**Hexacopter for contest payloads**

**Who needs it**
- Student flight teams and small research groups enter payload contests. They need a six-rotor electric drone that carries interchangeable modules low at its centre.
- Each aircraft is built to order for one team, 2 a year.

**Flight**
- Payload: 1.7 kg.
- Take-off mass with payload: at most 6.8 kg, the contest's limit.
- Hover: 12 minutes at 6.8 kg.
- Full thrust: at least three times take-off weight, for gusts.
- Use: outdoors in dry weather, from grass and dusty ground.

**Size and landing**
- All propeller discs inside a 1.6 m circle; height at most 400 mm.
- Propellers at least 300 mm above the ground, clear of grass.
- Lands at 1 m/s on hard ground without damage.

**Payload modules (existing)**
- M6 screws with 12 mm washers, in pairs 17 mm apart. The pairs sit 40 and 74 mm from the centre, in five equally spaced directions.
- Mounting face at most 50 mm above the ground, with 30 mm free beneath it.
- Each module takes 5 V at up to 2 A and one control signal, through a three-pole M8 connector.

**Power and safety**
- 22.2 V packs, to suit the teams' chargers; each under 100 Wh, for air travel.
- One plug makes all drives dead. It is pulled by hand at least 150 mm from any propeller.
- Flight controls stay alive if the flight packs fail.

**Making**
- The maker is a small machine shop. It has no moulds and does no laminating.
- One fitter assembles each aircraft with hand tools.

# The design

**What the numbers ask for**

With 1.7 kg of payload under a 6.8 kg limit, 5.1 kg is left for the aircraft. Hovering takes 6.8 × 9.81 / 6 = 11.1 N from each rotor, and three times the weight is 33 N each. I size every arm for 40 N.

Landing is the harsher case. At 1 m/s the aircraft brings 3.4 J. If legs and frame give about 4 mm, which is an estimate, the peak is 2 × 3.4 / 0.0039 = 1,740 N, or 870 N on each of two legs.

**How large the propellers can be**

Six equal discs on a regular hexagon, with 30 mm between neighbours, span three diameters plus 60 mm. The 1.6 m circle would therefore allow 513 mm propellers. Ideal hover power falls as diameter grows, so they would save about 12%. But each arm's free length would grow from 350 to 413 mm, and its stiffness would drop by 39%. I take 450 mm propellers on a 480 mm radius. I estimate 690 W in hover, so 12 minutes use 138 Wh. At 400 mm that becomes about 155 Wh, nearly everything in the packs.

The packs are two of 82 Wh, because one pack of that total would break the 100 Wh limit. Neighbouring rotors turn in opposite directions, so their torques cancel.

**Arms and hub**

The arms are bought carbon tubes, 30 mm outside and 28 mm inside. With 25 mm tubes I estimate the arm's first bending frequency at 47 to 62 Hz, and hover is at 55 Hz; 30 mm raises it by about a third. The same tube in aluminium would weigh 91 g instead of 52 g, 230 g more over six arms. At full thrust the moment at the outer root clamp is 40 N × 355 mm = 14.2 N m. That gives about 25 MPa across the dowel hole, before local concentration.

A single hub plate would have to take that moment in bending. I use two 3 mm plates, 46 mm apart, with two clamps per arm at radii of 89 and 125 mm. The outer clamp then carries 40 × 391 / 36 = 434 N. Its two M4 screws at 0.7 N m give about 875 N each, so the tube stays gripped. The 46 mm also houses the electronics: pillars, board, gel pads and flight controller stack to 43.5 mm.

At the hub, each lower clamp half reaches past the tube's axis and keeps the tube before the upper half is on. A dowel in each upper half sets the arm's length and stands the motor upright.

**Drives**

Each motor is a bought 340 rpm/V outrunner with the propeller screwed straight to its bell. Hover takes 115 W per motor at 55 turns a second, so at most 115 / 346 = 0.33 N m, against 0.6 N m lasting. Torque grows with thrust, so three times the weight takes up to 3 × 0.33 = 1.0 N m, about the 0.98 N m peak. Two 696 bearings inside the motor carry the thrust. Open bells let cooling air through, which dry weather allows.

**Standing tall, carrying low**

The propellers must be high and the payload low. Short legs with the payload on the hub would put the blades in the grass. So the legs are long, and a 30 mm aluminium post brings the payload down to a five-lobed plate. The post also carries the payload's lead to a socket that looks aft between two lobes.

Legs under the motors would load the arms badly: even shared by six, a landing puts 290 N on each arm's end, seven times full thrust. I use two T-shaped legs from the hub, leaning 21° outward, with skids 356 mm apart.

Each leg's moment is led by a 6 mm brace into both root clamps of the arm above. The outer clamp is pushed with 870 × 89 / 36 = 2,150 N and the inner one pulled with 1,280 N. The brace sees about 320 MPa beside its window. That is beyond 6061-T6 at about 275 MPa, so it is 7075-T6, at about 500 MPa.

The leg tube bends at the socket's mouth with 312 N × 230 mm = 72 N m, which is 155 MPa in a 20 by 16 mm tube. The seat is 37 mm long, so the same moment becomes roughly 2.9 kN of shear in the wall, about 51 MPa before the cross bolt's holes add to it. A 23 mm seat would bring 87 MPa, and a 1 mm wall nearly twice the 51 MPa.

**Making two a year**

Without moulds, every metal piece comes from sheet, bar or tube. Plates and braces are flat laser-cut outlines, most with drilled holes. Clamp halves are milled blocks. Socket, tee, post flange and collar are turned first, then milled. The payload plate is milled from plate so that it can be hollow. Holders and trays are printed in PA12. Aluminium pieces are anodised. The carbon tubes, motors, propellers, speed controllers, radios and plugs are bought.

**Leads and the safety plug**

Six motors at 35 A draw 210 A, or 105 A per pack; the packs can give 130 A each. The packs lie under the hub, before and behind the post. Their sockets sit under the rear edge, with the shunt plug hanging between them. It breaks the positive line to all drives and pulls out downward. It is larger than the pack plugs and of opposite gender, so they cannot be swapped.

A small control battery and the flight packs each feed the flight controls through their own fuse and diode. Phase leads lie coiled in the arms, so their plugs can be mated outside the arm's mouth and then pushed in. The compass sits in one leg's foot, about 230 mm from the nearest main lead.

**Building and servicing**

The bottom plate comes first, with lower clamp halves, braces, leg sockets, plug holder and post. The radios and heat sink follow, then the board with its speed controllers and the flight controller. Each arm slides in over its leads; the upper clamp halves and top plate close the hub. Legs, motors and packs follow, then the propellers, and the shunt plug goes in last.

Packs and motors come off from outside. The post's screws lie under the board, so changing the post means opening the hub. A failed speed controller has to be unsoldered.

**Check against the brief**

- Payload of 1.7 kg within 6.8 kg: missed. I estimate 5.8 kg empty, to be weighed, against the 5.1 kg budget. That leaves 1.0 kg of payload under the limit. The aircraft must lose 0.7 kg, plus whatever the changes below add, starting with the hub plates, clamp halves and motor plates; lighter ones have to be worked out for thrust and landing.
- Hover of 12 minutes at 6.8 kg: to be tested; it uses 84% of the packs' 164 Wh.
- Thrust: to be tested on a stand. At 6,000 rpm, 100 turns a second, each rotor should give 11.1 × (100 / 55)² = 37 N, 3.3 times the weight in all, but that takes up to 1.1 N m against the 0.98 N m peak. If the stand shows less than 33 N, a motor with more torque has to be chosen, and its speed controller with it.
- Outdoor use: dry weather only; dust in the open motors is to be tested.
- Span 1,410 mm of 1,600 mm and height 362 mm of 400 mm: met.
- Propeller height: met, about 346 mm at the lowest part of a blade, against 300 mm.
- Landing at 1 m/s: missed when one leg lands first, which exceeds my load case; leg, socket and brace have to be worked out for that landing. A level landing is to be tested by dropping a loaded airframe. The leg wall in the socket is the weak spot.
- Payload face: met, 43 mm up (at most 50 mm) with 35 mm free beneath (at least 30 mm). The plate has the modules' hole pattern and room for the washers.
- Payload supply: a separate 5 V, 2 A regulator and one signal core lead to the M8 socket; to be tested at the full 2 A.
- Packs: met by the two flight packs, 22.2 V and 82 Wh each. Missed by the small control battery, which is 11.1 V and needs a charger that takes three cells. It must become a small 22.2 V pack; its tray, and a supply that spares it while the flight packs last, have to be worked out.
- Safety plug: the plug itself is about 170 mm from the nearest blade tip, but the hand isn't shown to keep the 150 mm. It reaches in under the discs to a pull ring 216 mm up. The ring needs a pull cord long enough to keep the whole hand below 196 mm.
- Backup for the flight controls: the control battery provides it; to be tested by unplugging the flight packs.
- Volume and making: met for the mechanical pieces, none of which needs a mould or laminating in the shop. The layered power board needs a circuit-board maker. Hand tools and a soldering iron assemble the aircraft.

Two more weaknesses remain. I estimate the arm's first bending frequency at 62 to 82 Hz. That is above hover at 55 Hz, but the rotors still meet it in a climb. A climb is short and a hover lasts, yet an arm that breaks brings the aircraft down. So I also balance the rotors, tap-test each arm and set the controller's notch filter to the result. None of that shows that an arm bears the resonance: its stress there has to be worked out before release, and the arm stiffened if that is too high. Also, the aircraft stands on its tees, 3 mm below the skid tubes, so on a hard floor it can rock by almost 1°. Skid caps 26 mm across, instead of 20 mm, would steady it.

**Open points**

The model that follows doesn't have these changes yet:
- Needed before its release: the weight loss, a leg, socket and brace that bear a landing on one leg first, the 22.2 V control pack, the shunt plug's pull cord and the wider skid caps.

design.py (build123d, millimetres) builds the pieces and their assembly, and ends with product, the parts list, where each made piece names the folder of its shop programs. Its other words: bodies: what moves as one, the first standing still; joins: how the copies of a body hold; joints: a tree, each at 0 in the pose drawn; cables: drawn only; order: each copy with the way it comes from, and how far; show: about six seconds of the product at work; carries: the load of its use; yearly: how many are made in a year; spec: the ratings, loads, sizes and flows of such a product; drives: what moves each axis; tools: tool points with their payload; balances: it walks, flies, swims or balances; tolerances: datums, sizes and fits that matter, by piece. Part 1 of 2:

FILE: design.py
"""Hexacopter of 960 mm motor diagonal, with carbon arms, two T legs and a central payload post."""

import functools
from math import cos, pi, radians, sin, tan

from build123d import *


# Screw holes and edges
M3, M3_CLOSE, M3_CLEAR, M3_TAP, M3_SINK = 3, 3.2, 3.4, 2.5, 6.72
M4, M4_CLOSE, M4_CLEAR, M4_TAP, M4_SINK = 4, 4.1, 4.5, 3.3, 8.96
M6_CLEAR = 6.6
EDGE, LEAD_IN = 0.5, 0.3
GLUE_GAP = 0.1

# Layout and heights
ARMS = 6
ARM_STEP = 360 / ARMS
ROTOR_R = 480
ARM_Z = 308
BLADE_ANGLES = (88, 156, 30, 94, 153, 27)
SENSES = (-1, 1, -1, 1, -1, 1)  # 1 turns anticlockwise from above; neighbours of opposite hand cancel each other's torque
PLATE_T, HUB_GAP = 3, 46
DECK_Z = ARM_Z - HUB_GAP / 2
BELLY_Z = DECK_Z - PLATE_T
ROOF_Z = DECK_Z + HUB_GAP

# Centre plates; a window is (near edge, its width, far edge, its width), measured from the centre
PLATE_FLATS, PLATE_CORNER, WINDOW_CORNER = 268, 35, 2.5
SIDE_WINDOW = (85, 30, 117, 66)
ARM_WINDOW = (95, 28, 119, 28)
FORE_WINDOW = (37, 26, 73, 60)
BEAM_WINDOW = (41, 32, 72, 62)
LEAD_WINDOW = (75, 41, 117, 41)  # the bottom plate's rear window, for the arming socket and the main leads
SLOT_W, SLOT_CORNER = 4, 1.2
MIDDLE_SLOTS = ((0, 48), (13, 40), (22, 50), (31, 40))  # x, length
CORNER_SLOT_XS, CORNER_SLOT_Y, CORNER_SLOT_L = (38, 51), 44, 29
TIE_HOLE_X, TIE_HOLE_Y, TIE_HOLE_D = 93, 88, 4
VENT_X, VENT_Y, VENT_L, VENT_W, VENT_CORNER = 20, 65, 21, 14, 4
SPARE_X, SPARE_YS = 20, (25, 43)

# Arms and clamps
ARM_D, CLAMP_W, CLAMP_T, CLAMP_PITCH = 30, 48, 9, 38  # a 25 mm arm would have its first bending frequency at the hover's 55 Hz
TUBE_WALL, CLAMP_GAP = 1, 0.5  # the gap stays open, so the screws' 0.7 N m all squeezes the tube
SEAT_PLAY, ROOT_SPLIT = 0.05, 4  # a root cap reaches past the tube's axis, and keeps the tube before its saddle is on
DOWEL_D, DOWEL_SEAT, DOWEL_HOLE, ROOT_DOWEL_L, TIP_DOWEL_L = 3, 2.98, 3.1, 10, 6  # a dowel in each saddle sets the arm's length and stands the motor upright
CLAMP_RS = (89, 125)
TIP_H, TIP_OFFSET, TIP_NECK_D, TIP_NECK_L, TIP_NECK_BLEND = 19.5, 31, 33, 6, 5
CLAMP_H = HUB_GAP / 2
ARM_START = CLAMP_RS[0] - CLAMP_T / 2
ARM_L = ROTOR_R - TIP_OFFSET + CLAMP_T / 2 - ARM_START

# Motor plate
MOUNT_D, MOUNT_T, MOUNT_TAB, MOUNT_CORNER = 76, 4, 36, 2
NOTCH_W, NOTCH_DEPTH = 8, 6
MOTOR_PCD, RELIEF_D = 25, 12  # four M3 on 25 mm, the usual motor face
MOTOR_VENT_D, MOTOR_VENT_R = 10, 20.5  # cooling air, and the leads on the arm's side
LEAD_SLOT_L = 21  # passes the motor's plug
GROMMET_BORE, GROMMET_SLEEVE_D, GROMMET_PROUD = 7, 9.4, 1
MOTOR_Z = ARM_Z + TIP_H + MOUNT_T

# Motor, a bought unit; heights from the plate
BASE_D, BASE_T, BASE_SLOTS, BASE_SLOT_W, BASE_SLOT_R, BASE_SLOT_H = 54, 4, 8, 6, 23, 2.5
BOSS_D, BOSS_Z, SHOULDER_D, STEM_D, STEM_Z = 30, 6.5, 21, 19, 16.5
STATOR_D, STATOR_Z, STACK, TEETH, POLES = 55, 8.5, 7, 24, 28
TOOTH_W, SHOE_T, SHOE_GAP, YOKE_OD, YOKE_ID, SPIDER_D, SPIDER_W = 2.4, 1.2, 1.6, 34, 29, 23, 4
COIL_RS, COIL_WS, COIL_END = (17.3, 26), (4.2, 6.2), 1.8
BELL_D, RING_ID, RING_Z, RIM_Z, RIM_TOP = 62, 59.6, 5.5, 18, 19.2
MAGNET_W, MAGNET_R, MAGNET_H = 5, 27.9, 8
SEAT_D, SEAT_Z = 30, 22.5
SPOKES, SPOKE_W, BELL_WINDOW_RS, BELL_WINDOW_CORNER = 8, 3.5, (15.5, 29.5), 1
SHAFT_D, SHAFT_PILOT, SHAFT_COLLAR, SHAFT_PLAY = 6, 5.95, 8.5, 0.1  # its two preloaded 696 bearings and their clip are left undrawn
SHAFT_BOTTOM, SHAFT_TOP, SHAFT_THREAD, SHAFT_DRILL = -2, 27.2, 10, 12

# Propeller; a row is radius, leading edge y and z, chord, twist, thickness
PROP_D, PROP_HUB_L, PROP_HUB_W, PROP_HUB_T, PROP_HUB_CORNER = 450, 60, 20, 4, 6
PROP_SCREWS, PIP_PITCH, PIP_D = 24, 48, 3.5
BLADE_ROWS = ((22, 9, 0, 18, 0, 3.2), (31, 10, 0.6, 21, 5, 3.6), (42, 11, 1.5, 33, 14, 3.8), (56, 12, 2.2, 40, 17, 3.8),
              (75, 12, 2.6, 42, 16, 3.6), (100, 12, 2.8, 39, 13.5, 3.2), (130, 11.5, 3, 33, 11, 2.8),
              (160, 10.5, 3.2, 27, 9, 2.4), (190, 9, 3.4, 21, 7.5, 2), (212, 7, 3.5, 16, 7, 1.7), (PROP_D / 2 - 0.5, 5, 3.5, 11, 6.5, 1.4))
COVER_L, COVER_T, COVER_HOLE = 58, 1, 6.3
WASHER_D, WASHER_T = 12, 1

# Legs
LEG_D, LEG_L, LEG_LEAN, SKID_X, SKID_L = 20, 255, 21, 178, 430
LEG_WALL = 2  # bears a landing's shear inside the socket, beside the cross bolt
TEE_RING_D, TEE_RING_L, TEE_SLEEVE_D, TEE_SLEEVE_L, TEE_BLEND = 26, 30, 24, 36, 2
TEE_FLOOR = 12  # the leg tube's stop
SKID_Z = TEE_RING_D / 2
BRACE_T, BRACE_HUB_D, BRACE_MARGIN, BRACE_CORNER = 6, 34, 6, 4  # leads a landing's moment into both root clamps of the arm above
BRACE_WINDOW_L, BRACE_WINDOW_W = 20, 22
LEG_SPAN = (BELLY_Z - BRACE_T - SKID_Z) / cos(radians(LEG_LEAN))
LEG_TOP_X = SKID_X - LEG_SPAN * sin(radians(LEG_LEAN))
SOCKET_D, SOCKET_L = 25, 52  # holds 37 mm of the leg
SOCKET_HEAD_D, SOCKET_HEAD_L, SOCKET_THREAD, SOCKET_DRILL = 32, 15, 8.5, 10.6
LEG_BOLT_AT, LEG_BOLT_FLATS, SPOT_D = 23, 23.6, 12  # a cross bolt sets the skid fore and aft
SLIT_W, SLIT_L, LEG_LEAD_D = 2, 19, 7
PINCH_D, PINCH_L, PINCH_AT, PINCH_LUG_W, PINCH_LUG_R = 31, 8, 18, 16, 22  # a clamp collar draws the slit sleeve shut on the leg
SOCKET_FLOOR = LEG_SPAN - TEE_FLOOR - LEG_L
SOCKET_SCREWS = ((-6, 6), (-6, -6), (3, 9.5), (3, -9.5))
CAP_PLUG_D, CAP_PLUG_L, CAP_BORE = 17.7, 12, 13
COMPASS_SIZE, CARRIER_D, CARRIER_L, CARRIER_FLOOR = (12, 4, 18), 15.7, 22, 2
BUSH_BORE, BUSH_FLANGE_D, BUSH_FLANGE_T = 5, 8.5, 1

# Post and payload plate
POST_D, POST_L = 30, 230
POST_WALL, PIN_D, PIN_INSET, TOP_PIN_L, LOW_PIN_L = 1, 4, 9, 32, 40  # epoxy fills both joints, and ISO 8752 spring pins go in before it sets
PIN_GRIP, PIN_WALL = 0.04, 0.8  # a pin is 4.5 across when free, and is drawn nearly closed
FLANGE_D, FLANGE_W, FLANGE_T, FLANGE_SCREW_X, FLANGE_SCREW_Y = 56, 32, 7, 21, 8
FLANGE_PILOT_D, FLANGE_PILOT_H, FLANGE_BORE, PLUG_D, PLUG_L = 18, 2.5, 14, 27.7, 18
COLLAR_D, COLLAR_H, COLLAR_BORE, COLLAR_FLOOR, COLLAR_EDGE, COLLAR_FOOT = 44, 20, 30.2, 2, 1, 1.5
COLLAR_PCD, COLLAR_THREAD, COLLAR_DRILL, COLLAR_PILOT_D, COLLAR_PILOT_H = 37, 8.5, 10.5, 20, 3
PILOT_PLAY = 0.1
OUTLET_THREAD, OUTLET_PITCH, OUTLET_L, OUTLET_SEAT, OUTLET_SPOT_D = 10, 0.75, 5, 20.5, 15  # mounting thread of the M8 panel socket
OUTLET_LEAD_D, DRAIN_D = 7, 12
POST_Z = BELLY_Z - FLANGE_T - POST_L
PAYLOAD_Z = POST_Z - COLLAR_FLOOR
LOBES, LOBE_START, LOBE_R, LOBE_W, LOBE_BLEND, PAYLOAD_T, PAYLOAD_EDGE = 5, 45, 89, 38, 14, 8, 2
LOBE_HOLE_RS, LOBE_HOLE_PITCH = (40, 74), 17
PAYLOAD_RIM, PAYLOAD_SKIN = 3, 3  # hollow underneath, with room for an ISO 7089 M6 washer at every hole
OUTLET_ANGLE = LOBE_START + 180 / LOBES  # the socket looks aft, between two lobes

# Power board and avionics
BOARD_FLATS, BOARD_CORNER, BOARD_T, LEAD_HOLE_D = 128, 12, 2, 8
TONGUE, TONGUE_CORNER = ((20.5, 80), (20.5, 86), (33, 105), (33, 115)), 3  # right half of the part that reaches aft between two clamps
PILLAR_X, PILLAR_Y, TONGUE_PILLAR_X, TONGUE_PILLAR_Y, PILLAR_H = 55, 24, 28, 110, 18
BOARD_Z = DECK_Z + PILLAR_H
BOARD_TOP = BOARD_Z + BOARD_T
SINK_L, SINK_W, SINK_H, SINK_WALL, SINK_Y = 64, 25, 15, 1.5, 54  # leads the board's and the controllers' heat into the bottom plate
FC_W, FC_H, DAMPER_W, DAMPER_H, DAMPER_PITCH = 45, 13.5, 8, 10, 26  # 36 g on four gel pads: 29 Hz upright and 13 Hz sideways, against 55 Hz of the rotors
FC_Z = BOARD_TOP + DAMPER_H
ESC_R, ESC_L, ESC_W, ESC_H, ESC_PIN_R, ESC_PIN_PITCH, ESC_PIN_HOLE = 33, 44, 22, 9, 29, 11, 2.7
SENSE_AT, BACKUP_AT, PAYLOAD_AT = (44, 150, 0), (56, 150, -7), (57, 30, 7)  # JST sockets: radius, angle, and distance to the left
BRIDGE_T, BRIDGE_W, GNSS_X, GNSS_W, GNSS_T, PATCH_W = 4, 7, -57, 22, 4, 18
BRIDGE_H = ROOF_Z + PLATE_T - GNSS_T - BOARD_TOP  # the patch stands clear above the top plate, which is its ground plane
RADIO_X, RADIO_Y, TELEMETRY_SIZE, RECEIVER_SIZE = 19, 27, (28, 26, 7), (20, 14, 5)
AERIAL_X, AERIAL_Y, AERIAL_D, AERIAL_L, AERIAL_BODY_D, AERIAL_STUD = 35, 126, 6, 27, 9, 8

# Plugs
PLUG_GRIP, PLUG_WALL = 0.04, 1.5
QS8_W, QS8_H, QS8_L, QS8_NOSE, QS8_BODY, QS8_PITCH, WAIST_AT, WAIST_W, WAIST_DEPTH = 31, 16, 34, 14, 26, 16, 14, 2.4, 1  # QS8, for the packs
QS10_W, QS10_H, QS10_L, QS10_NOSE, QS10_BODY, QS10_PITCH, QS10_HOLE = 37, 19, 36, 16, 26, 19, 9  # QS10, for the shunt: of other size and gender, so that no pack plug or inlet mates with it
RING_D, RING_BORE, RING_T = 28, 22, 4
MR60_W, MR60_H, MR60_L, MR60_NOSE, MR60_BODY, PHASE_PLUG_R, BUNG_T, BUNG_SQUEEZE = 17, 7.6, 14, 5, 9, 408, 8, 0.6  # Amass MR60, for the phases
XT30_W, XT30_H, XT30_L, XT30_NOSE, XT30_BODY, XT30_X = 10.2, 5.2, 10, 5, 9, 34  # Amass XT30U, for the control battery
INLET_X, INLET_Y, INLET_Z = 46, (LEAD_WINDOW[0] + LEAD_WINDOW[2]) / 2, 256  # the pack sockets hang in free air under the rear edge
MAIN_LEAD_X, MAIN_LEAD_HOLE, MAIN_LEAD_WAY = 15, 5.3, 7.5
HOLDER_L, HOLDER_T, HOLDER_WALL, HOLDER_CHEEK_L, HOLDER_EAR_X, HOLDER_EAR_Y, EAR_W, PRINT_PLAY = 152, 2.5, 2.5, 26, 70, 73, 9, 0.3

# Batteries
PACK_L, PACK_W, PACK_H, PACK_Y, PAD_L, PAD_T = 160, 47, 28, 43, 120, 1.5
STRAP_X, STRAP_W, STRAP_T, STRAP_SLOT_L, STRAP_SLOT_W = 43, 15, 1.2, 17, 3
STRAP_SLOT_YS = [PACK_Y + side * (PACK_W + STRAP_T) / 2 for side in (-1, 1)]  # a slot over each side of the pack
SMALL_PACK_SIZE, TRAY_TURN, TRAY_Y, TRAY_T, TRAY_WALL, TRAY_H = (30, 52, 15), ARM_STEP, 103, 2, 1.6, 7
TRAY_SCREW_X, TRAY_SCREW_Y, SMALL_STRAP_W = 23, 125, 12

UP = (Align.CENTER, Align.CENTER, Align.MIN)
DOWN = (Align.CENTER, Align.CENTER, Align.MAX)
OUT = (Align.MIN, Align.CENTER, Align.CENTER)
BOTH = (1, -1)


def polar(r, angle, across=0):
    """The point r out along a direction, and across to its left."""
    a = radians(angle)
    return r * cos(a) - across * sin(a), r * sin(a) + across * cos(a)


def four(x, y):
    return [(x, y), (-x, y), (-x, -y), (x, -y)]


ARM_ANGLES = [k * ARM_STEP for k in range(ARMS)]
ROOT_SCREWS = [(r, s * CLAMP_PITCH / 2) for r in CLAMP_RS for s in BOTH]
HUB_SCREWS = [polar(x, a, y) for a in ARM_ANGLES for x, y in ROOT_SCREWS]
LEG_SCREWS = [(s * (LEG_TOP_X + x), s * y) for s in BOTH for x, y in SOCKET_SCREWS]
LEG_LEADS = [(s * LEG_TOP_X, 0) for s in BOTH]
CAP_SCREWS = [polar(x, a, y) for a in ARM_ANGLES if a % 180 for x, y in ROOT_SCREWS]
FLANGE_SCREWS = four(FLANGE_SCREW_X, FLANGE_SCREW_Y)
PILLARS = four(PILLAR_X, PILLAR_Y)
TONGUE_PILLARS = [(s * TONGUE_PILLAR_X, TONGUE_PILLAR_Y) for s in BOTH]
HOLDER_EARS = [(s * HOLDER_EAR_X, HOLDER_EAR_Y) for s in BOTH]
DAMPERS = four(DAMPER_PITCH / 2, DAMPER_PITCH / 2)
TIE_HOLES = [(s * TIE_HOLE_X, TIE_HOLE_Y) for s in BOTH]
AERIALS = [(s * AERIAL_X, AERIAL_Y) for s in BOTH]
TRAY_SCREWS = [polar(s * TRAY_SCREW_X, TRAY_TURN, TRAY_SCREW_Y) for s in BOTH]
SPARE_HOLES = [p for y in SPARE_YS for p in four(SPARE_X, y)]
CLAMP_SCREWS = [(0, s * CLAMP_PITCH / 2) for s in BOTH]
TIP_SCREWS = [(-TIP_OFFSET, y) for _, y in CLAMP_SCREWS]
MOTOR_SCREWS = [polar(MOTOR_PCD / 2, 45 + 90 * k) for k in range(4)]
MOTOR_VENTS = [polar(MOTOR_VENT_R, 90 * k) for k in range(4)]
SEAT_SCREWS = [(s * PROP_SCREWS / 2, 0) for s in BOTH]
PIPS = [(s * PIP_PITCH / 2, 0) for s in BOTH]
COLLAR_SCREWS = [polar(COLLAR_PCD / 2, 45 + 90 * k) for k in range(4)]
PAYLOAD_SCREWS = [polar(x, OUTLET_ANGLE, y) for x, y in COLLAR_SCREWS]
LOBE_HOLES = [polar(r, LOBE_START + k * 360 / LOBES, s * LOBE_HOLE_PITCH / 2) for k in range(LOBES) for r in LOBE_HOLE_RS for s in BOTH]


def half_section(*points):
    """A closed outline of (radius, height) points, to revolve about Z."""
    with BuildSketch(Plane.XZ) as section:
        Polygon(*points, align=None)
    return section.sketch


def hexagon(flats, corner):
    with BuildSketch() as outline:
        RegularPolygon(flats / 2 / cos(radians(30)), 6)
        fillet(outline.vertices(), corner)
    return outline.sketch


def windows(size, count, start):
    """Four-sided windows with round corners, evenly spaced round the centre."""
    near, near_w, far, far_w = size
    with BuildSketch() as openings:
        with PolarLocations(0, count, start):
            Polygon((near, -near_w / 2), (far, -far_w / 2), (far, far_w / 2), (near, near_w / 2), align=None)
        fillet(openings.vertices(), WINDOW_CORNER)
    return openings.sketch


def blind_hole(d, core, thread, depth):
    """The room of a tapped blind hole below z = 0: thread, core hole and the drill's point."""
    with BuildPart() as room:
        revolve(half_section((0, 0), (0, -depth - core / 2 / tan(radians(70))), (core / 2, -depth), (core / 2, -thread), (d / 2, -thread), (d / 2, 0)), Axis.Z)
    return room.part


# ---------------------------------------------------------------- hub


@functools.cache
def top_plate_outline():
    with BuildSketch() as outline:
        add(hexagon(PLATE_FLATS, PLATE_CORNER))
        for size, count, start in ((SIDE_WINDOW, ARMS, ARM_STEP / 2), (ARM_WINDOW, ARMS, 0), (FORE_WINDOW, 2, 90), (BEAM_WINDOW, 2, 0)):
            add(windows(size, count, start), mode=Mode.SUBTRACT)
        for x, length in MIDDLE_SLOTS:
            with Locations(*{(x, 0), (-x, 0)}):
                RectangleRounded(SLOT_W, length, SLOT_CORNER, mode=Mode.SUBTRACT)
        for x in CORNER_SLOT_XS:
            with Locations(*four(x, CORNER_SLOT_Y)):
                RectangleRounded(SLOT_W, CORNER_SLOT_L, SLOT_CORNER, mode=Mode.SUBTRACT)
    return outline.sketch


def make_top_plate():
    with BuildPart() as plate:
        extrude(top_plate_outline(), PLATE_T)
        chamfer(plate.edges().filter_by(Axis.Z, reverse=True), EDGE)
        with Locations(*HUB_SCREWS):
            Hole(M4_CLEAR / 2)
        with Locations(*TIE_HOLES):
            Hole(TIE_HOLE_D / 2)
    return plate.part


@functools.cache
def bottom_plate_outline():
    with BuildSketch() as outline:
        add(hexagon(PLATE_FLATS, PLATE_CORNER))
        for angle in ARM_ANGLES:
            middle = angle + ARM_STEP / 2
            add(windows(LEAD_WINDOW if middle == 90 else SIDE_WINDOW, 1, middle), mode=Mode.SUBTRACT)
        add(windows(ARM_WINDOW, ARMS, 0), mode=Mode.SUBTRACT)
        with Locations(*[(s * VENT_X, -VENT_Y) for s in BOTH]):
            RectangleRounded(VENT_L, VENT_W, VENT_CORNER, mode=Mode.SUBTRACT)
        for y in STRAP_SLOT_YS:
            with Locations(*four(STRAP_X, y)):
                RectangleRounded(STRAP_SLOT_L, STRAP_SLOT_W, SLOT_CORNER, mode=Mode.SUBTRACT)
        Circle(FLANGE_PILOT_D / 2, mode=Mode.SUBTRACT)
    return outline.sketch


def make_bottom_plate():
    with BuildPart() as plate:
        extrude(bottom_plate_outline(), PLATE_T)
        chamfer(plate.edges().filter_by(Axis.Z, reverse=True), EDGE)
        with Locations(*HUB_SCREWS, *LEG_SCREWS, *FLANGE_SCREWS):
            Hole(M4_CLEAR / 2)
        with Locations(*SPARE_HOLES, *TRAY_SCREWS, *TONGUE_PILLARS, *HOLDER_EARS):
            Hole(M3_CLEAR / 2)
        with Locations(*AERIALS, *LEG_LEADS):
            Hole(M6_CLEAR / 2)
        underside = Plane.XY.reverse()
        with Locations(*[Pos(p) * underside.location for p in CAP_SCREWS]):
            CounterSinkHole(M4_CLEAR / 2, M4_SINK / 2, counter_sink_angle=90)
        with Locations(*[Pos(p) * underside.location for p in PILLARS]):
            CounterSinkHole(M3_CLEAR / 2, M3_SINK / 2, counter_sink_angle=90)
    return plate.part


def clamp_outline(height, parting=0):
    """One side of a clamp, from its parting up to that height above the tube's axis."""
    with BuildSketch(Plane.YZ) as outline:
        with Locations((0, height)):
            Rectangle(CLAMP_W, height - parting - CLAMP_GAP / 2, align=(Align.CENTER, Align.MAX))
        Circle((ARM_D + SEAT_PLAY) / 2, mode=Mode.SUBTRACT)
    return outline.sketch


def clamp_half(height, hole, parting=0, neck=0, dowel=False):
    """A neck on its face lengthens the grip along the tube."""
    with BuildPart() as half:
        extrude(clamp_outline(height, parting).moved(Pos(-CLAMP_T / 2, 0, 0)), CLAMP_T + neck, dir=(1, 0, 0))
        chamfer(half.edges().filter_by(GeomType.CIRCLE), LEAD_IN)
        if neck:
            with BuildSketch() as step:
                with Locations((CLAMP_T / 2, TIP_NECK_D / 2)):
                    Rectangle(2 * neck, CLAMP_W, align=(Align.MIN, Align.MIN))
                fillet(step.vertices().sort_by_distance((0, 0, 0))[0], TIP_NECK_BLEND)
            revolve(axis=Axis.X, mode=Mode.SUBTRACT)
        with Locations(*CLAMP_SCREWS):
            Hole(hole / 2)
        if dowel:
            Hole(DOWEL_SEAT / 2)
    return half.part


def make_root_saddle():
    return clamp_half(CLAMP_H, M4_CLEAR, ROOT_SPLIT, dowel=True)


def make_root_cap():
    return clamp_half(CLAMP_H, M4, -ROOT_SPLIT)


def make_tip_saddle():
    return clamp_half(TIP_H, M4, neck=TIP_NECK_L, dowel=True)


def make_tip_cap():
    return clamp_half(CLAMP_H, M4_CLEAR, neck=TIP_NECK_L)


def tube(d, wall, length, edge=0):
    with BuildPart() as stock:
        with BuildSketch():
            Circle(d / 2)
            Circle(d / 2 - wall, mode=Mode.SUBTRACT)
        extrude(amount=length)
        if edge:
            chamfer(stock.edges().filter_by(GeomType.CIRCLE), edge)
    return stock.part


def make_arm_tube():
    with BuildPart() as arm:
        add(tube(ARM_D, TUBE_WALL, ARM_L, LEAD_IN))
        with Locations(*[(0, 0, r - ARM_START) for r in (*CLAMP_RS, ROTOR_R - TIP_OFFSET)]):  # one row of dowel holes
            Cylinder(DOWEL_HOLE / 2, ARM_D, rotation=(0, -90, 0), align=UP, mode=Mode.SUBTRACT)
    return arm.part


# ---------------------------------------------------------------- motor


@functools.cache
def motor_plate_outline():
    with BuildSketch() as outline:
        Circle(MOUNT_D / 2)
        Rectangle(MOUNT_TAB, CLAMP_W, align=(Align.MAX, Align.CENTER))
        split(bisect_by=Plane.YZ.offset(-MOUNT_TAB))
        fillet(outline.vertices().filter_by(lambda v: abs(v.Y) > CLAMP_PITCH / 2), MOUNT_CORNER)
        with Locations((MOUNT_D / 2, 0)):
            SlotOverall(2 * NOTCH_DEPTH, NOTCH_W, mode=Mode.SUBTRACT)
        Circle(RELIEF_D / 2, mode=Mode.SUBTRACT)
        with PolarLocations(MOTOR_VENT_R, 3, -90, 270):
            Circle(MOTOR_VENT_D / 2, mode=Mode.SUBTRACT)
        with Locations((-MOTOR_VENT_R, 0)):
            SlotOverall(LEAD_SLOT_L, MOTOR_VENT_D, rotation=90, mode=Mode.SUBTRACT)
    return outline.sketch


def make_motor_plate():
    with BuildPart() as plate:
        extrude(motor_plate_outline(), MOUNT_T)
        chamfer(plate.edges().group_by(Axis.Z)[-1], EDGE)
        with Locations(*MOTOR_SCREWS):
            Hole(M3_CLEAR / 2)
        with Locations(*TIP_SCREWS):
            Hole(M4_CLEAR / 2)
    return plate.part


def make_motor_base():
    bore = (SHAFT_D + SHAFT_PLAY) / 2
    with BuildPart() as base:
        revolve(half_section((bore, 0), (BASE_D / 2, 0), (BASE_D / 2, BASE_T), (BOSS_D / 2, BASE_T), (BOSS_D / 2, BOSS_Z), (SHOULDER_D / 2, BOSS_Z),
                             (SHOULDER_D / 2, STATOR_Z), (STEM_D / 2, STATOR_Z), (STEM_D / 2, STEM_Z), (bore, STEM_Z)), Axis.Z)
        with Locations(*MOTOR_SCREWS):
            Hole(M3 / 2)
        with Locations(*MOTOR_VENTS):
            Hole(MOTOR_VENT_D / 2)
        with BuildSketch(Plane.XY.offset(BASE_T)):  # air inlets in the rim
            with PolarLocations(BASE_SLOT_R, BASE_SLOTS, 180 / BASE_SLOTS):
                Rectangle(BASE_D / 2, BASE_SLOT_W, align=(Align.MIN, Align.CENTER))
        extrude(amount=-BASE_SLOT_H, mode=Mode.SUBTRACT)
    return base.part


def make_lead_grommet():
    """Lines the leads' hole in the motor's base, and reaches on through the plate."""
    with BuildPart() as grommet:
        Cylinder(MOTOR_VENT_D / 2, BASE_T, align=UP)
        Cylinder(GROMMET_SLEEVE_D / 2, MOUNT_T + GROMMET_PROUD, align=DOWN)
        with Locations((0, 0, BASE_T)):
            Cone(MOTOR_VENT_D / 2 + EDGE, MOTOR_VENT_D / 2 - EDGE, EDGE, align=UP)
        Hole(GROMMET_BORE / 2)
    return grommet.part


@functools.cache
def make_stator():
    with BuildPart() as core:
        with BuildSketch():
            Circle(STATOR_D / 2)
            Circle(STATOR_D / 2 - SHOE_T, mode=Mode.SUBTRACT)
            with PolarLocations(STATOR_D / 2, TEETH, 180 / TEETH):
                Rectangle(4 * SHOE_T, SHOE_GAP, mode=Mode.SUBTRACT)
            with PolarLocations(0, TEETH):
                Rectangle((STATOR_D - SHOE_T) / 2, TOOTH_W, align=(Align.MIN, Align.CENTER))
            Circle(YOKE_OD / 2)
            Circle(YOKE_ID / 2, mode=Mode.SUBTRACT)
            with PolarLocations(0, 2):
                Rectangle(YOKE_ID + SHOE_T, SPIDER_W)
                Rectangle(SPIDER_W, YOKE_ID + SHOE_T)
            Circle(SPIDER_D / 2)
            Circle(STEM_D / 2, mode=Mode.SUBTRACT)
        extrude(amount=STACK)
        chamfer(core.edges().filter_by(GeomType.CIRCLE).sort_by(SortBy.RADIUS)[:2], LEAD_IN)
    return core.part


def make_winding():
    with BuildPart() as coil:
        for r, width in zip(COIL_RS, COIL_WS):
            with BuildSketch(Plane.YZ.offset(r)):
                with Locations((0, STACK / 2)):
                    RectangleRounded(width, STACK + 2 * COIL_END, COIL_END - EDGE)
        loft()
        Box(STATOR_D, TOOTH_W, STACK, align=UP, mode=Mode.SUBTRACT)
    with BuildPart() as winding:
        with PolarLocations(0, TEETH):
            add(coil.part)
        with BuildSketch(Plane.XY.offset(-COIL_END + EDGE)):  # the wires from coil to coil
            Circle(COIL_RS[0] + 2 * COIL_END)
            Circle(COIL_RS[0] + COIL_END, mode=Mode.SUBTRACT)
        extrude(amount=-2 * EDGE)
    return winding.part


def make_magnet_ring():
    with BuildPart() as ring:
        add(tube(BELL_D, (BELL_D - RING_ID) / 2, RIM_Z - RING_Z, LEAD_IN))
        with BuildSketch(Plane.XY.offset(STATOR_Z + (STACK - MAGNET_H) / 2 - RING_Z)):
            with PolarLocations(MAGNET_R, POLES):
                Rectangle(RING_ID / 2 + EDGE - MAGNET_R, MAGNET_W, align=(Align.MIN, Align.CENTER))
        extrude(amount=MAGNET_H)
    return ring.part


@functools.cache
def bell_windows():
    with BuildSketch() as openings:
        Circle(BELL_WINDOW_RS[1])
        Circle(BELL_WINDOW_RS[0], mode=Mode.SUBTRACT)
        with PolarLocations(0, SPOKES):
            Rectangle(BELL_D, SPOKE_W, align=(Align.MIN, Align.CENTER), mode=Mode.SUBTRACT)
        fillet(openings.vertices(), BELL_WINDOW_CORNER)
    return openings.sketch


def make_bell():
    with BuildPart() as bell:
        revolve(half_section((SHAFT_D / 2, RIM_Z), (BELL_D / 2, RIM_Z), (BELL_D / 2, RIM_TOP - EDGE), (BELL_D / 2 - EDGE, RIM_TOP), (RING_ID / 2, RIM_TOP),
                             (SEAT_D / 2, SEAT_Z), (SHAFT_D / 2, SEAT_Z)), Axis.Z)
        extrude(bell_windows(), SEAT_Z, dir=(0, 0, 1), mode=Mode.SUBTRACT)
        with Locations(*SEAT_SCREWS):
            Hole(M3 / 2)
    return bell.part


def make_motor_shaft():
    r, collar, pilot = SHAFT_D / 2, SHAFT_COLLAR / 2, SHAFT_PILOT / 2
    with BuildPart() as shaft:
        revolve(half_section((0, SHAFT_BOTTOM), (collar, SHAFT_BOTTOM), (collar, 0), (r, 0), (r, STEM_Z), (collar, STEM_Z), (collar, RIM_Z), (r, RIM_Z),
                             (r, SEAT_Z - EDGE), (pilot, SEAT_Z), (pilot, SHAFT_TOP - LEAD_IN), (pilot - LEAD_IN, SHAFT_TOP), (0, SHAFT_TOP)), Axis.Z)
        with Locations((0, 0, SHAFT_TOP)):
            add(blind_hole(M3, M3_TAP, SHAFT_THREAD, SHAFT_DRILL), mode=Mode.SUBTRACT)
    return shaft.part


def aerofoil(r, lead_y, lead_z, chord, twist, thick):
    """The blade's section at radius r: round in front, cambered, with a blunt trailing edge."""
    plane = Plane((r, lead_y, PROP_HUB_T / 2 + lead_z), x_dir=(0, -cos(radians(twist)), -sin(radians(twist))), z_dir=(-1, 0, 0))
    stations = (0.02, 0.1, 0.3, 0.55, 0.8, 1)
    half = lambda u: thick * 1.3 * u ** 0.5 * (1 - u) + 0.25 * u
    camber = lambda u: chord * min(twist, 10) * 0.01 * u * (1 - u)
    upper, lower = ([(u * chord, camber(u) + s * half(u)) for u in stations] for s in BOTH)
    with BuildSketch(plane) as section:
        with BuildLine():
            Spline(*upper[::-1], (0, 0), *lower)
            Line(lower[-1], upper[-1])
        make_face()
    return section.sketch


@functools.cache
def make_propeller_ccw():
    with BuildPart() as blade:
        loft([aerofoil(*row) for row in BLADE_ROWS])
    with BuildPart() as propeller:
        with BuildSketch():
            RectangleRounded(PROP_HUB_L, PROP_HUB_W, PROP_HUB_CORNER)
        extrude(amount=PROP_HUB_T)
        with PolarLocations(0, 2):
            add(blade.part)
        with Locations(*[(x, y, PROP_HUB_T) for x, y in PIPS]):
            Cylinder(PIP_D / 2, COVER_T + EDGE, align=UP)
        Hole(SHAFT_D / 2)
        with Locations(*SEAT_SCREWS):
            Hole(M3_CLOSE / 2)
    return propeller.part


def make_propeller_cw():
    with BuildPart() as propeller:
        add(mirror(make_propeller_ccw(), Plane.XZ, mode=Mode.PRIVATE))
    return propeller.part


@functools.cache
def cover_plate_outline():
    with BuildSketch() as outline:
        RectangleRounded(COVER_L, PROP_HUB_W, PROP_HUB_CORNER)
        Circle(COVER_HOLE / 2, mode=Mode.SUBTRACT)
        with Locations(*SEAT_SCREWS):
            Circle(M3_CLEAR / 2, mode=Mode.SUBTRACT)
        with Locations(*PIPS):
            Circle((PIP_D + EDGE) / 2, mode=Mode.SUBTRACT)
    return outline.sketch


def make_cover_plate():
    with BuildPart() as plate:
        extrude(cover_plate_outline(), COVER_T)
    return plate.part


def make_cover_washer():
    return tube(WASHER_D, (WASHER_D - M3_CLOSE) / 2, WASHER_T)


# ---------------------------------------------------------------- legs

SOCKET_SEAT = Plane.XY.rotated((0, LEG_LEAN, 0))


@functools.cache
def leg_brace_outline():
    """Drawn where it lies under the bottom plate, with the post's axis as its origin."""
    with BuildSketch() as outline:
        with Locations((sum(CLAMP_RS) / 2, 0)):
            Rectangle(CLAMP_RS[1] - CLAMP_RS[0] + 2 * BRACE_MARGIN, CLAMP_PITCH + 2 * BRACE_MARGIN)
        with Locations((LEG_TOP_X, 0)):
            Circle(BRACE_HUB_D / 2)
        fillet(outline.vertices().filter_by(lambda v: abs(v.Y) > 1), BRACE_CORNER - 1)
        with Locations((sum(CLAMP_RS) / 2, 0)):
            RectangleRounded(BRACE_WINDOW_L, BRACE_WINDOW_W, BRACE_CORNER, mode=Mode.SUBTRACT)
    return outline.sketch


BRACE_HOLES = [(LEG_TOP_X + x, y) for x, y in SOCKET_SCREWS]


def make_leg_brace():
    with BuildPart() as brace:
        extrude(leg_brace_outline(), BRACE_T)
        with Locations(*BRACE_HOLES):
            Hole(M4_CLEAR / 2)
        with Locations(LEG_LEADS[0]):
            Hole(M6_CLEAR / 2)
        with Locations(*[Pos(p) * Plane.XY.reverse().location for p in ROOT_SCREWS]):
            CounterSinkHole(M4_CLEAR / 2, M4_SINK / 2, counter_sink_angle=90)
    return brace.part


def make_leg_socket():
    bore, sleeve, head = (LEG_D + GLUE_GAP) / 2, SOCKET_D / 2, SOCKET_HEAD_D / 2
    with BuildPart() as socket:
        revolve(half_section((0, -SOCKET_FLOOR), (bore, -SOCKET_FLOOR), (bore, EDGE - SOCKET_L), (bore + EDGE, -SOCKET_L), (sleeve - EDGE, -SOCKET_L), (sleeve, EDGE - SOCKET_L),
                             (sleeve, sleeve - head - SOCKET_HEAD_L), (head, -SOCKET_HEAD_L), (head, head), (0, head)), Axis.Z)
        split(bisect_by=SOCKET_SEAT, keep=Keep.BOTTOM)
        with Locations(SOCKET_SEAT), Locations(*SOCKET_SCREWS):
            add(blind_hole(M4, M4_TAP, SOCKET_THREAD, SOCKET_DRILL), mode=Mode.SUBTRACT)
        with Locations(*[Plane((0, s * LEG_BOLT_FLATS / 2, -LEG_BOLT_AT), z_dir=(0, s, 0)) for s in BOTH]):
            Cylinder(SPOT_D / 2, SOCKET_D, align=UP, mode=Mode.SUBTRACT)
            Hole(M4_CLOSE / 2)
        Hole(LEG_LEAD_D / 2)
        with BuildSketch(Plane.YZ):  # the slit, on the inboard side
            with Locations((0, -SOCKET_L)):
                SlotOverall(2 * SLIT_L, SLIT_W, rotation=90)
        extrude(amount=-head, mode=Mode.SUBTRACT)
    return socket.part


def make_leg_clamp():
    with BuildPart() as clamp:
        with BuildSketch():
            Circle(PINCH_D / 2)
            with Locations((-PINCH_LUG_R / 2, 0)):
                RectangleRounded(PINCH_LUG_R, PINCH_LUG_W, 1)
            Circle(SOCKET_D / 2, mode=Mode.SUBTRACT)
            Rectangle(PINCH_LUG_R, SLIT_W, align=(Align.MAX, Align.CENTER), mode=Mode.SUBTRACT)
        extrude(amount=PINCH_L)
        with Locations((-PINCH_AT, 0, PINCH_L / 2)):
            for side, d in zip(BOTH, (M4_CLEAR, M4)):
                Cylinder(d / 2, PINCH_LUG_W, rotation=(-90 * side, 0, 0), align=UP, mode=Mode.SUBTRACT)
    return clamp.part


def make_tee():
    with BuildPart() as tee:
        Cylinder(TEE_RING_D / 2, TEE_RING_L, rotation=(90, 0, 0))
        Cylinder(TEE_SLEEVE_D / 2, TEE_SLEEVE_L, align=UP)
        fillet(tee.edges().filter_by(GeomType.BSPLINE), TEE_BLEND)
        Cylinder((LEG_D + GLUE_GAP) / 2, TEE_RING_L, rotation=(90, 0, 0), mode=Mode.SUBTRACT)
        with Locations((0, 0, TEE_FLOOR)):
            Cylinder((LEG_D + GLUE_GAP) / 2, TEE_SLEEVE_L, align=UP, mode=Mode.SUBTRACT)
        ends = tee.edges().group_by(Axis.Y)
        chamfer(ends[0] + ends[-1] + tee.edges().group_by(Axis.Z)[-1], EDGE)
    return tee.part


def make_leg_tube():
    with BuildPart() as leg:
        add(tube(LEG_D, LEG_WALL, LEG_L, LEAD_IN))
        with Locations((0, 0, LEG_L + SOCKET_FLOOR - LEG_BOLT_AT)):
            Cylinder(M4_CLOSE / 2, 2 * LEG_D, rotation=(90, 0, 0), mode=Mode.SUBTRACT)
    return leg.part


def make_skid_tube():
    return tube(LEG_D, TUBE_WALL, SKID_L, LEAD_IN)


def make_skid_cap():
    with BuildPart() as cap:
        Sphere(LEG_D / 2, arc_size1=0, align=UP)
        Cylinder(CAP_PLUG_D / 2, CAP_PLUG_L, align=DOWN)
        chamfer(cap.edges().group_by(Axis.Z)[0], 2 * EDGE)
        Cylinder(CAP_BORE / 2, CAP_PLUG_L, align=DOWN, mode=Mode.SUBTRACT)
    return cap.part


def make_compass_carrier():
    with BuildPart() as carrier:
        Cylinder(CARRIER_D / 2, CARRIER_L, align=UP)
        chamfer(carrier.edges().group_by(Axis.Z)[-1], EDGE)
        with Locations((0, 0, CARRIER_FLOOR)):
            Box(COMPASS_SIZE[0] + PRINT_PLAY, COMPASS_SIZE[1] + PRINT_PLAY, CARRIER_L, align=UP, mode=Mode.SUBTRACT)
    return carrier.part


def make_lead_bush():
    """Lines the compass lead's way through the bottom plate and the brace."""
    with BuildPart() as bush:
        Cylinder(BUSH_FLANGE_D / 2, BUSH_FLANGE_T, align=UP)
        Cylinder((M6_CLEAR + PLUG_GRIP) / 2, PLATE_T + BRACE_T, align=DOWN)
        Hole(BUSH_BORE / 2)
    return bush.part


# ---------------------------------------------------------------- post


def make_post():
    with BuildPart() as post:
        add(tube(POST_D, POST_WALL, POST_L))
        with Locations(Pos(0, 0, PIN_INSET), Pos(0, 0, POST_L - PIN_INSET) * Rot(0, 0, 90)):
            Cylinder(PIN_D / 2, 2 * POST_D, rotation=(0, 90, 0), mode=Mode.SUBTRACT)
        with Locations(Pos(0, 0, PIN_INSET) * Rot(0, 0, OUTLET_ANGLE)):
            Cylinder(OUTLET_LEAD_D / 2, POST_D, rotation=(0, 90, 0), align=UP, mode=Mode.SUBTRACT)
    return post.part


def make_post_flange():
    pilot, plug, bottom = (FLANGE_PILOT_D - 3 * PILOT_PLAY) / 2, PLUG_D / 2, -FLANGE_T - PLUG_L
    with BuildPart() as flange:
        revolve(half_section((FLANGE_BORE / 2, bottom), (plug - 2 * EDGE, bottom), (plug, bottom + 2 * EDGE), (plug, -FLANGE_T), (FLANGE_D / 2, -FLANGE_T), (FLANGE_D / 2, 0),
                             (pilot, 0), (pilot, FLANGE_PILOT_H - EDGE), (pilot - EDGE, FLANGE_PILOT_H), (FLANGE_BORE / 2, FLANGE_PILOT_H)), Axis.Z)
        Box(2 * FLANGE_D, FLANGE_W, 2 * FLANGE_D, mode=Mode.INTERSECT)
        with Locations(*FLANGE_SCREWS):
            Hole(M4 / 2)
        with Locations((0, 0, -FLANGE_T - PIN_INSET)):
            Cylinder(PIN_D / 2, POST_D, rotation=(90, 0, 0), mode=Mode.SUBTRACT)
    return flange.part


def make_post_collar():
    """The payload socket's seat looks along +x."""
    r, bore, pilot = COLLAR_D / 2, COLLAR_BORE / 2, (COLLAR_PILOT_D - PILOT_PLAY) / 2
    with BuildPart() as collar:
        revolve(half_section((DRAIN_D / 2, -COLLAR_PILOT_H), (pilot - EDGE, -COLLAR_PILOT_H), (pilot, EDGE - COLLAR_PILOT_H), (pilot, 0),
                             (r + COLLAR_FOOT, 0), (r + COLLAR_FOOT, EDGE), (r, EDGE + COLLAR_FOOT), (r, COLLAR_H - COLLAR_EDGE), (r - COLLAR_EDGE, COLLAR_H),
                             (bore + EDGE, COLLAR_H), (bore, COLLAR_H - EDGE), (bore, COLLAR_FLOOR), (DRAIN_D / 2, COLLAR_FLOOR)), Axis.Z)
        with Locations(*COLLAR_SCREWS):
            add(blind_hole(M3, M3_TAP, COLLAR_THREAD, COLLAR_DRILL), rotation=(180, 0, 0), mode=Mode.SUBTRACT)
        with Locations(Pos(0, 0, COLLAR_FLOOR + PIN_INSET) * Rot(0, 0, -OUTLET_ANGLE)):
            Cylinder(PIN_D / 2, 2 * COLLAR_D, rotation=(0, 90, 0), mode=Mode.SUBTRACT)
        with Locations(Plane((OUTLET_SEAT, 0, COLLAR_FLOOR + PIN_INSET), z_dir=(1, 0, 0))):
            Cylinder(OUTLET_SPOT_D / 2, r, align=UP, mode=Mode.SUBTRACT)
            Hole(OUTLET_THREAD / 2, OUTLET_SEAT)
    return collar.part


@functools.cache
def lobes(inset=0):
    """The five-lobed outline, drawn in by inset all round."""
    with BuildSketch() as outline:
        with PolarLocations((LOBE_R - LOBE_W / 2) / 2, LOBES, LOBE_START):
            SlotCenterToCenter(LOBE_R - LOBE_W / 2, LOBE_W - 2 * inset)
        fillet(outline.vertices().sort_by_distance((0, 0, 0))[:LOBES], LOBE_BLEND + inset)
    return outline.sketch


def make_payload_plate():
    with BuildPart() as plate:
        extrude(lobes(), PAYLOAD_T, dir=(0, 0, -1))
        fillet(plate.edges().filter_by(Axis.Z, reverse=True), PAYLOAD_EDGE)
        with BuildSketch(Plane.XY.offset(-PAYLOAD_SKIN)):
            add(lobes(PAYLOAD_RIM))
        extrude(amount=-PAYLOAD_T, mode=Mode.SUBTRACT)
        CounterSinkHole(COLLAR_PILOT_D / 2, COLLAR_PILOT_D / 2 + EDGE, counter_sink_angle=90)
        with Locations(*PAYLOAD_SCREWS):
            Hole(M3_CLEAR / 2)
        with Locations(*LOBE_HOLES):
            Hole(M6_CLEAR / 2)
    return plate.part


def make_payload_socket():
    with BuildPart() as socket:
        Cylinder(OUTLET_THREAD / 2, OUTLET_L, align=UP)
        with BuildSketch():
            RegularPolygon(6, 6, major_radius=False)
        extrude(amount=-3)
        Cylinder(OUTLET_THREAD / 2 + EDGE, 7, align=DOWN)
        with Locations((0, 0, -7)):
            Cylinder(4, 8, align=UP, mode=Mode.SUBTRACT)
    return socket.part


# ---------------------------------------------------------------- power and avionics

ESC_PINS = [polar(ESC_PIN_R, a, s * ESC_PIN_PITCH / 2) for a in ARM_ANGLES for s in BOTH]
ARMING_PINS = [(0, INLET_Y + s * QS10_PITCH / 2) for s in BOTH]
MAIN_LEADS = [(x, INLET_Y + y) for x, y in four(MAIN_LEAD_X, QS8_PITCH / 2)]


@functools.cache
def power_board_outline():
    with BuildSketch() as outline:
        right = [*[polar(BOARD_FLATS / 2 / cos(radians(30)), angle) for angle in (-ARM_STEP, 0, ARM_STEP)], *TONGUE]
        Polygon(*right, *[(-x, y) for x, y in right[::-1]], align=None)
        fillet(outline.vertices().filter_by(lambda v: v.Y > 1), TONGUE_CORNER)
        fillet(outline.vertices().filter_by(lambda v: v.Y < 1), BOARD_CORNER)
    return outline.sketch


def make_power_board():
    with BuildPart() as board:
        extrude(power_board_outline(), BOARD_T)
        for places, d in ((PILLARS + TONGUE_PILLARS, M3_CLOSE), ([(0, 0)], LEAD_HOLE_D), (ESC_PINS, ESC_PIN_HOLE), (ARMING_PINS, QS10_HOLE), (MAIN_LEADS, MAIN_LEAD_HOLE)):
            with Locations(*places):
                Hole(d / 2)
    return board.part


def make_heat_sink():
    with BuildPart() as sink:
        with BuildSketch(Plane.YZ):
            RectangleRounded(SINK_W, SINK_H, EDGE)
            Rectangle(SINK_W - 2 * SINK_WALL, SINK_H - 2 * SINK_WALL, mode=Mode.SUBTRACT)
        extrude(amount=SINK_L / 2, both=True)
    return sink.part


def make_thermal_pad():
    with BuildPart() as pad:
        Box(SINK_L, SINK_W, PILLAR_H - SINK_H, align=UP)
    return pad.part


def keyed_section(width, height):
    """A plug's section, whose two cut corners let it go in one way only."""
    with BuildSketch() as section:
        Rectangle(width, height)
        chamfer(section.vertices().group_by(Axis.X)[0], height / 4)
    return section.sketch


def keyed(width, height, start, length):
    with BuildPart() as shell:
        extrude(Plane.YZ.offset(start) * keyed_section(width, height), length, dir=(1, 0, 0))
    return shell.part


def shell_half(width, height, length, nose, wall):
    """The half of a connector that has the pins in a shroud; its mouth is x = 0 and looks along +x."""
    with BuildPart() as half:
        add(keyed(width, height, -length, length))
        add(keyed(width - 2 * wall, height - 2 * wall, -nose, nose), mode=Mode.SUBTRACT)
    return half.part


def nose_half(width, height, length, nose, wall):
    """The half with the sunk contacts, as it sits in the other."""
    with BuildPart() as half:
        add(keyed(width, height, 0, length))
        add(keyed(width - 2 * wall + PLUG_GRIP, height - 2 * wall + PLUG_GRIP, -nose, nose))
    return half.part


def make_speed_controller():
    with BuildPart() as esc:
        with BuildSketch(Plane.YZ.offset(ESC_R)):
            with Locations((0, ESC_H / 2)):
                RectangleRounded(ESC_W, ESC_H, 1.5)
        extrude(amount=ESC_L)
        with Locations(*[(ESC_PIN_R, s * ESC_PIN_PITCH / 2, ESC_H / 2) for s in BOTH]):  # its two supply pins
            Cylinder((ESC_PIN_HOLE - GLUE_GAP) / 2, ESC_H / 2 + BOARD_T + 1, align=DOWN)
            Box(2 * (ESC_R - ESC_PIN_R) - ESC_PIN_HOLE, ESC_PIN_HOLE, ESC_PIN_HOLE, align=OUT)
            Box(ESC_PIN_HOLE, ESC_PIN_HOLE, ESC_PIN_HOLE)
    return esc.part


def make_phase_socket():
    return shell_half(MR60_W, MR60_H, MR60_L, MR60_NOSE, 1)


def make_phase_plug():
    return nose_half(MR60_W, MR60_H, MR60_BODY, MR60_NOSE, 1)


@functools.cache
def plug_bung_outline():
    with BuildSketch() as outline:
        Circle((ARM_D - 2 * TUBE_WALL + BUNG_SQUEEZE) / 2)
        add(keyed_section(MR60_W - BUNG_SQUEEZE, MR60_H - BUNG_SQUEEZE), mode=Mode.SUBTRACT)
        fillet(outline.face().inner_wires()[0].vertices(), EDGE)
    return outline.sketch


def make_plug_bung():
    """Keeps the mated phase plugs from rattling in the arm."""
    with BuildPart() as bung:
        extrude(plug_bung_outline(), BUNG_T)
    return bung.part


def make_main_socket():
    with BuildPart() as socket:
        add(shell_half(QS8_W, QS8_H, QS8_L, QS8_NOSE, PLUG_WALL))
        with Locations(*[(WAIST_AT - QS8_L, s * QS8_W / 2) for s in BOTH]):
            Box(WAIST_W, 2 * WAIST_DEPTH, QS8_H, mode=Mode.SUBTRACT)
    return socket.part


def make_battery_plug():
    return nose_half(QS8_W, QS8_H, QS8_BODY, QS8_NOSE, PLUG_WALL)


def make_arming_socket():
    with BuildPart() as socket:
        add(nose_half(QS10_W, QS10_H, QS10_BODY, QS10_NOSE, PLUG_WALL))
        with Locations(*[(QS10_BODY, s * QS10_PITCH / 2) for s in BOTH]):
            Cylinder((QS10_HOLE - GLUE_GAP) / 2, BOARD_T + 1, rotation=(0, 90, 0), align=UP)
    return socket.part


def make_shunt_plug():
    with BuildPart() as plug:
        add(shell_half(QS10_W, QS10_H, QS10_L, QS10_NOSE, PLUG_WALL))
        with BuildSketch():  # pull ring
            with Locations((-QS10_L - RING_BORE / 2, 0)):
                Circle(RING_D / 2)
                Circle(RING_BORE / 2, mode=Mode.SUBTRACT)
        extrude(amount=RING_T / 2, both=True)
    return plug.part

def make_plug_holder():
    """Lines the rear window, guides the arming socket, and holds a pack socket by its waist at each end; its flange's top face is z = 0."""
    level, pocket = INLET_Z - BELLY_Z, QS8_W + PRINT_PLAY
    near, width, far, _ = LEAD_WINDOW
    with BuildPart() as holder:
        with BuildSketch():
            with Locations((0, INLET_Y)):
                Rectangle(HOLDER_L, pocket + 2 * HOLDER_WALL)
                RectangleRounded(width + 2 * HOLDER_WALL, far - near + 2 * HOLDER_WALL, WINDOW_CORNER)
            with Locations(*[(x, y + EAR_W / 2) for x, y in HOLDER_EARS]):
                SlotCenterToCenter(EAR_W, EAR_W, rotation=90)
        extrude(amount=-HOLDER_T)
        with BuildSketch():
            with Locations((0, INLET_Y)):
                RectangleRounded(width - 2 * PRINT_PLAY, far - near - 2 * PRINT_PLAY, WINDOW_CORNER)
        extrude(amount=PLATE_T + 1)
        with Locations(*[(s * (HOLDER_L - HOLDER_CHEEK_L) / 2, INLET_Y) for s in BOTH]):
            Box(HOLDER_CHEEK_L, pocket + 2 * HOLDER_WALL, QS8_H / 2 - level, align=DOWN)
            with Locations((0, 0, -HOLDER_T)):
                Box(HOLDER_CHEEK_L, pocket, -level - QS8_H / 2 - HOLDER_WALL - HOLDER_T, align=DOWN, mode=Mode.SUBTRACT)
            with Locations((0, 0, level)):
                Box(HOLDER_CHEEK_L, pocket, QS8_H, mode=Mode.SUBTRACT)
        with Locations(*[(x, INLET_Y + y, level) for x, y in four(INLET_X + WAIST_AT, pocket / 2)]):
            Box(WAIST_W - PRINT_PLAY, 2 * WAIST_DEPTH, QS8_H)
        with Locations((0, INLET_Y)):
            Box(QS10_H + 2 * PRINT_PLAY, QS10_W + 2 * PRINT_PLAY, QS10_BODY, mode=Mode.SUBTRACT)
        for places, d in ((MAIN_LEADS, MAIN_LEAD_WAY), (TONGUE_PILLARS + HOLDER_EARS, M3_CLEAR)):
            with Locations(*places):
                Hole(d / 2)
    return holder.part


def make_control_socket():
    return shell_half(XT30_W, XT30_H, XT30_L, XT30_NOSE, 0.8)


def make_control_plug():
    return nose_half(XT30_W, XT30_H, XT30_BODY, XT30_NOSE, 0.8)


def make_pillar():
    with BuildPart() as pillar:
        with BuildSketch():
            RegularPolygon(2.75, 6, major_radius=False)
            Circle(M3 / 2, mode=Mode.SUBTRACT)
        extrude(amount=PILLAR_H)
    return pillar.part


def make_damper():
    with BuildPart() as damper:
        Box(DAMPER_W, DAMPER_W, DAMPER_H, align=UP)
    return damper.part


def make_flight_controller():
    with BuildPart() as unit:
        with BuildSketch():
            RectangleRounded(FC_W, FC_W, 4)
        extrude(amount=FC_H)
        chamfer(unit.edges().group_by(Axis.Z)[-1], 1)
        with Locations((0, 0, FC_H / 2)), PolarLocations(FC_W / 2, 4):  # rows of JST-GH sockets
            Box(2, 32, 5, mode=Mode.SUBTRACT)
    return unit.part


def make_receiver_bridge():
    with BuildPart() as bridge:
        with BuildSketch(Plane.XY.offset(BRIDGE_H)):
            with Locations((GNSS_X + PILLAR_X, 0)):
                RectangleRounded(GNSS_W, GNSS_W, 2)
        extrude(amount=-2 * BRIDGE_T)
        with BuildSketch(Plane.XY.offset(BRIDGE_H - BRIDGE_T)):
            SlotCenterToCenter(2 * PILLAR_Y, BRIDGE_W, rotation=90)
        extrude(amount=-BRIDGE_T)
        with Locations(*[(0, s * PILLAR_Y) for s in BOTH]):
            Cylinder(BRIDGE_W / 2, BRIDGE_H - BRIDGE_T, align=UP)
            Hole(M3_CLEAR / 2)
    return bridge.part


def block(size, corner):
    """A unit in its shrink sleeve, standing on z = 0."""
    with BuildPart() as unit:
        Box(*size, align=UP)
        fillet(unit.edges(), corner)
    return unit.part


def make_gnss_receiver():
    with BuildPart() as unit:
        Box(GNSS_W, GNSS_W, GNSS_T, align=UP)
        with BuildSketch():  # patch antenna
            RectangleRounded(PATCH_W, PATCH_W, 2)
        extrude(amount=2 * GNSS_T)
    return unit.part


def make_compass():
    return block(COMPASS_SIZE, 1)


def make_telemetry_radio():
    return block(TELEMETRY_SIZE, 1)


def make_control_receiver():
    return block(RECEIVER_SIZE, 1)


def make_antenna():
    with BuildPart() as antenna:
        Cylinder(AERIAL_BODY_D / 2, AERIAL_L, align=DOWN)
        fillet(antenna.edges().group_by(Axis.Z)[0], 3)
        Cylinder(AERIAL_D / 2, AERIAL_STUD, align=UP)
    return antenna.part


def make_flight_battery():
    return block((PACK_L, PACK_W, PACK_H), 2)


def make_control_battery():
    return block(SMALL_PACK_SIZE, 1.5)


@functools.cache
def battery_pad_outline():
    with BuildSketch() as outline:
        RectangleRounded(PAD_L, PACK_W - 6, 4)
    return outline.sketch


def make_battery_pad():
    with BuildPart() as pad:
        extrude(battery_pad_outline(), PAD_T)
    return pad.part


def make_battery_strap():
    """Round the pack and the plate, whose underside is z = 0, through a slot at each side."""
    height = PACK_H + PAD_T + PLATE_T
    with BuildPart() as strap:
        with BuildSketch(Plane.YZ):
            with Locations((PACK_Y, PLATE_T - height / 2)):
                RectangleRounded(PACK_W + 2 * STRAP_T, height + 2 * STRAP_T, STRAP_T + EDGE)
                RectangleRounded(PACK_W, height, EDGE, mode=Mode.SUBTRACT)
        extrude(amount=STRAP_W / 2, both=True)
    return strap.part


TRAY_W, TRAY_L = (size + 2 * TRAY_WALL + EDGE for size in SMALL_PACK_SIZE[:2])


def make_pack_tray():
    with BuildPart() as tray:
        with BuildSketch():
            RectangleRounded(TRAY_W, TRAY_L, 2)
        extrude(amount=TRAY_H)
        with BuildSketch():
            with Locations((0, TRAY_SCREW_Y - TRAY_Y)):
                SlotCenterToCenter(2 * TRAY_SCREW_X, EAR_W)
                Rectangle(XT30_X, EAR_W, align=(Align.MIN, Align.CENTER))
        extrude(amount=TRAY_T)
        with Locations((XT30_X, TRAY_SCREW_Y - TRAY_Y + TRAY_T)):  # a channel holds the control socket at the hub's edge
            Box(XT30_W + PRINT_PLAY + 2 * TRAY_WALL, XT30_L, TRAY_T + XT30_H, align=UP)
            with Locations((0, 0, TRAY_T)):
                Box(XT30_W + PRINT_PLAY, XT30_L, XT30_H, align=UP, mode=Mode.SUBTRACT)
        with Locations((0, 0, TRAY_T)):
            Box(TRAY_W - 2 * TRAY_WALL, TRAY_L - 2 * TRAY_WALL, TRAY_H, align=UP, mode=Mode.SUBTRACT)
        with Locations(*[(s * TRAY_SCREW_X, TRAY_SCREW_Y - TRAY_Y) for s in BOTH]):
            Hole(M3_CLEAR / 2)
    return tray.part


def make_small_strap():
    height = TRAY_T + SMALL_PACK_SIZE[2]
    with BuildPart() as strap:
        with BuildSketch(Plane.XZ):
            with Locations((0, height / 2)):
                RectangleRounded(TRAY_W + 2 * STRAP_T, height + 2 * STRAP_T, STRAP_T)
                Rectangle(TRAY_W, height, mode=Mode.SUBTRACT)
        extrude(amount=SMALL_STRAP_W / 2, both=True)
    return strap.part


# ---------------------------------------------------------------- standard fasteners


def screw(d, length, head, key, sunk=0):
    """A socket screw from its head's outline of (radius, height) points; the shank points to -z."""
    with BuildPart() as bolt:
        revolve(half_section((0, -length), (0.39 * d, -length), (d / 2, 0.12 * d - length), (d / 2, -sunk), *head, (0, head[-1][1])), Axis.Z)
        with BuildSketch(Plane.XY.offset(head[-1][1])):
            RegularPolygon(key / 2, 6, major_radius=False)
        extrude(amount=-0.4 * d, mode=Mode.SUBTRACT)
    return bolt.part


def make_cap_screw(d, length):  # ISO 4762
    head, key = {M3: (5.5, 2.5), M4: (7, 3)}[d]
    return screw(d, length, [(head / 2, 0), (head / 2, 0.9 * d), (0.45 * head, d)], key)


def make_button_screw(d, length):  # ISO 7380
    head, key = {M3: (5.7, 2), M4: (7.6, 2.5)}[d]
    return screw(d, length, [(head / 2, 0), (head / 2, 0.08 * d), (0.45 * head, 0.25 * d), (0.35 * head, 0.44 * d), (0.22 * head, 0.55 * d)], key)


def make_sunk_screw(d, length):  # ISO 10642
    head, key = {M3: (M3_SINK, 2), M4: (M4_SINK, 2.5)}[d]
    return screw(d, length, [(head / 2, 0)], key, (head - d) / 2)


def make_nut(d, flats, height, collar=0):  # ISO 4035, or ISO 10511 with its nylon collar
    with BuildPart() as nut:
        with BuildSketch():
            RegularPolygon(flats / 2, 6, major_radius=False)
        extrude(amount=height)
        if collar:
            Cylinder(0.47 * flats, height + collar, align=UP)
            chamfer(nut.edges().group_by(Axis.Z)[-1], EDGE)
        Hole(d / 2)
    return nut.part


def make_dowel(length):  # ISO 2338
    with BuildPart() as dowel:
        Cylinder(DOWEL_D / 2, length, align=UP)
        chamfer(dowel.edges().filter_by(GeomType.CIRCLE), LEAD_IN)
    return dowel.part


def make_pin(length):  # ISO 8752
    with BuildPart() as pin:
        Cylinder((PIN_D + PIN_GRIP) / 2, length, align=UP)
        chamfer(pin.edges().filter_by(GeomType.CIRCLE), EDGE)
        Hole(PIN_D / 2 - PIN_WALL)
        Box(PIN_D, LEAD_IN, 2 * length, align=OUT, mode=Mode.SUBTRACT)
    return pin.part


# ---------------------------------------------------------------- assembly

FLIP = Rot(180, 0, 0)
ALONG_X = Rot(0, 90, 0)
arms = [Rot(0, 0, a) for a in ARM_ANGLES]
sides = [Rot(0, 0, 0), Rot(0, 0, 180)]
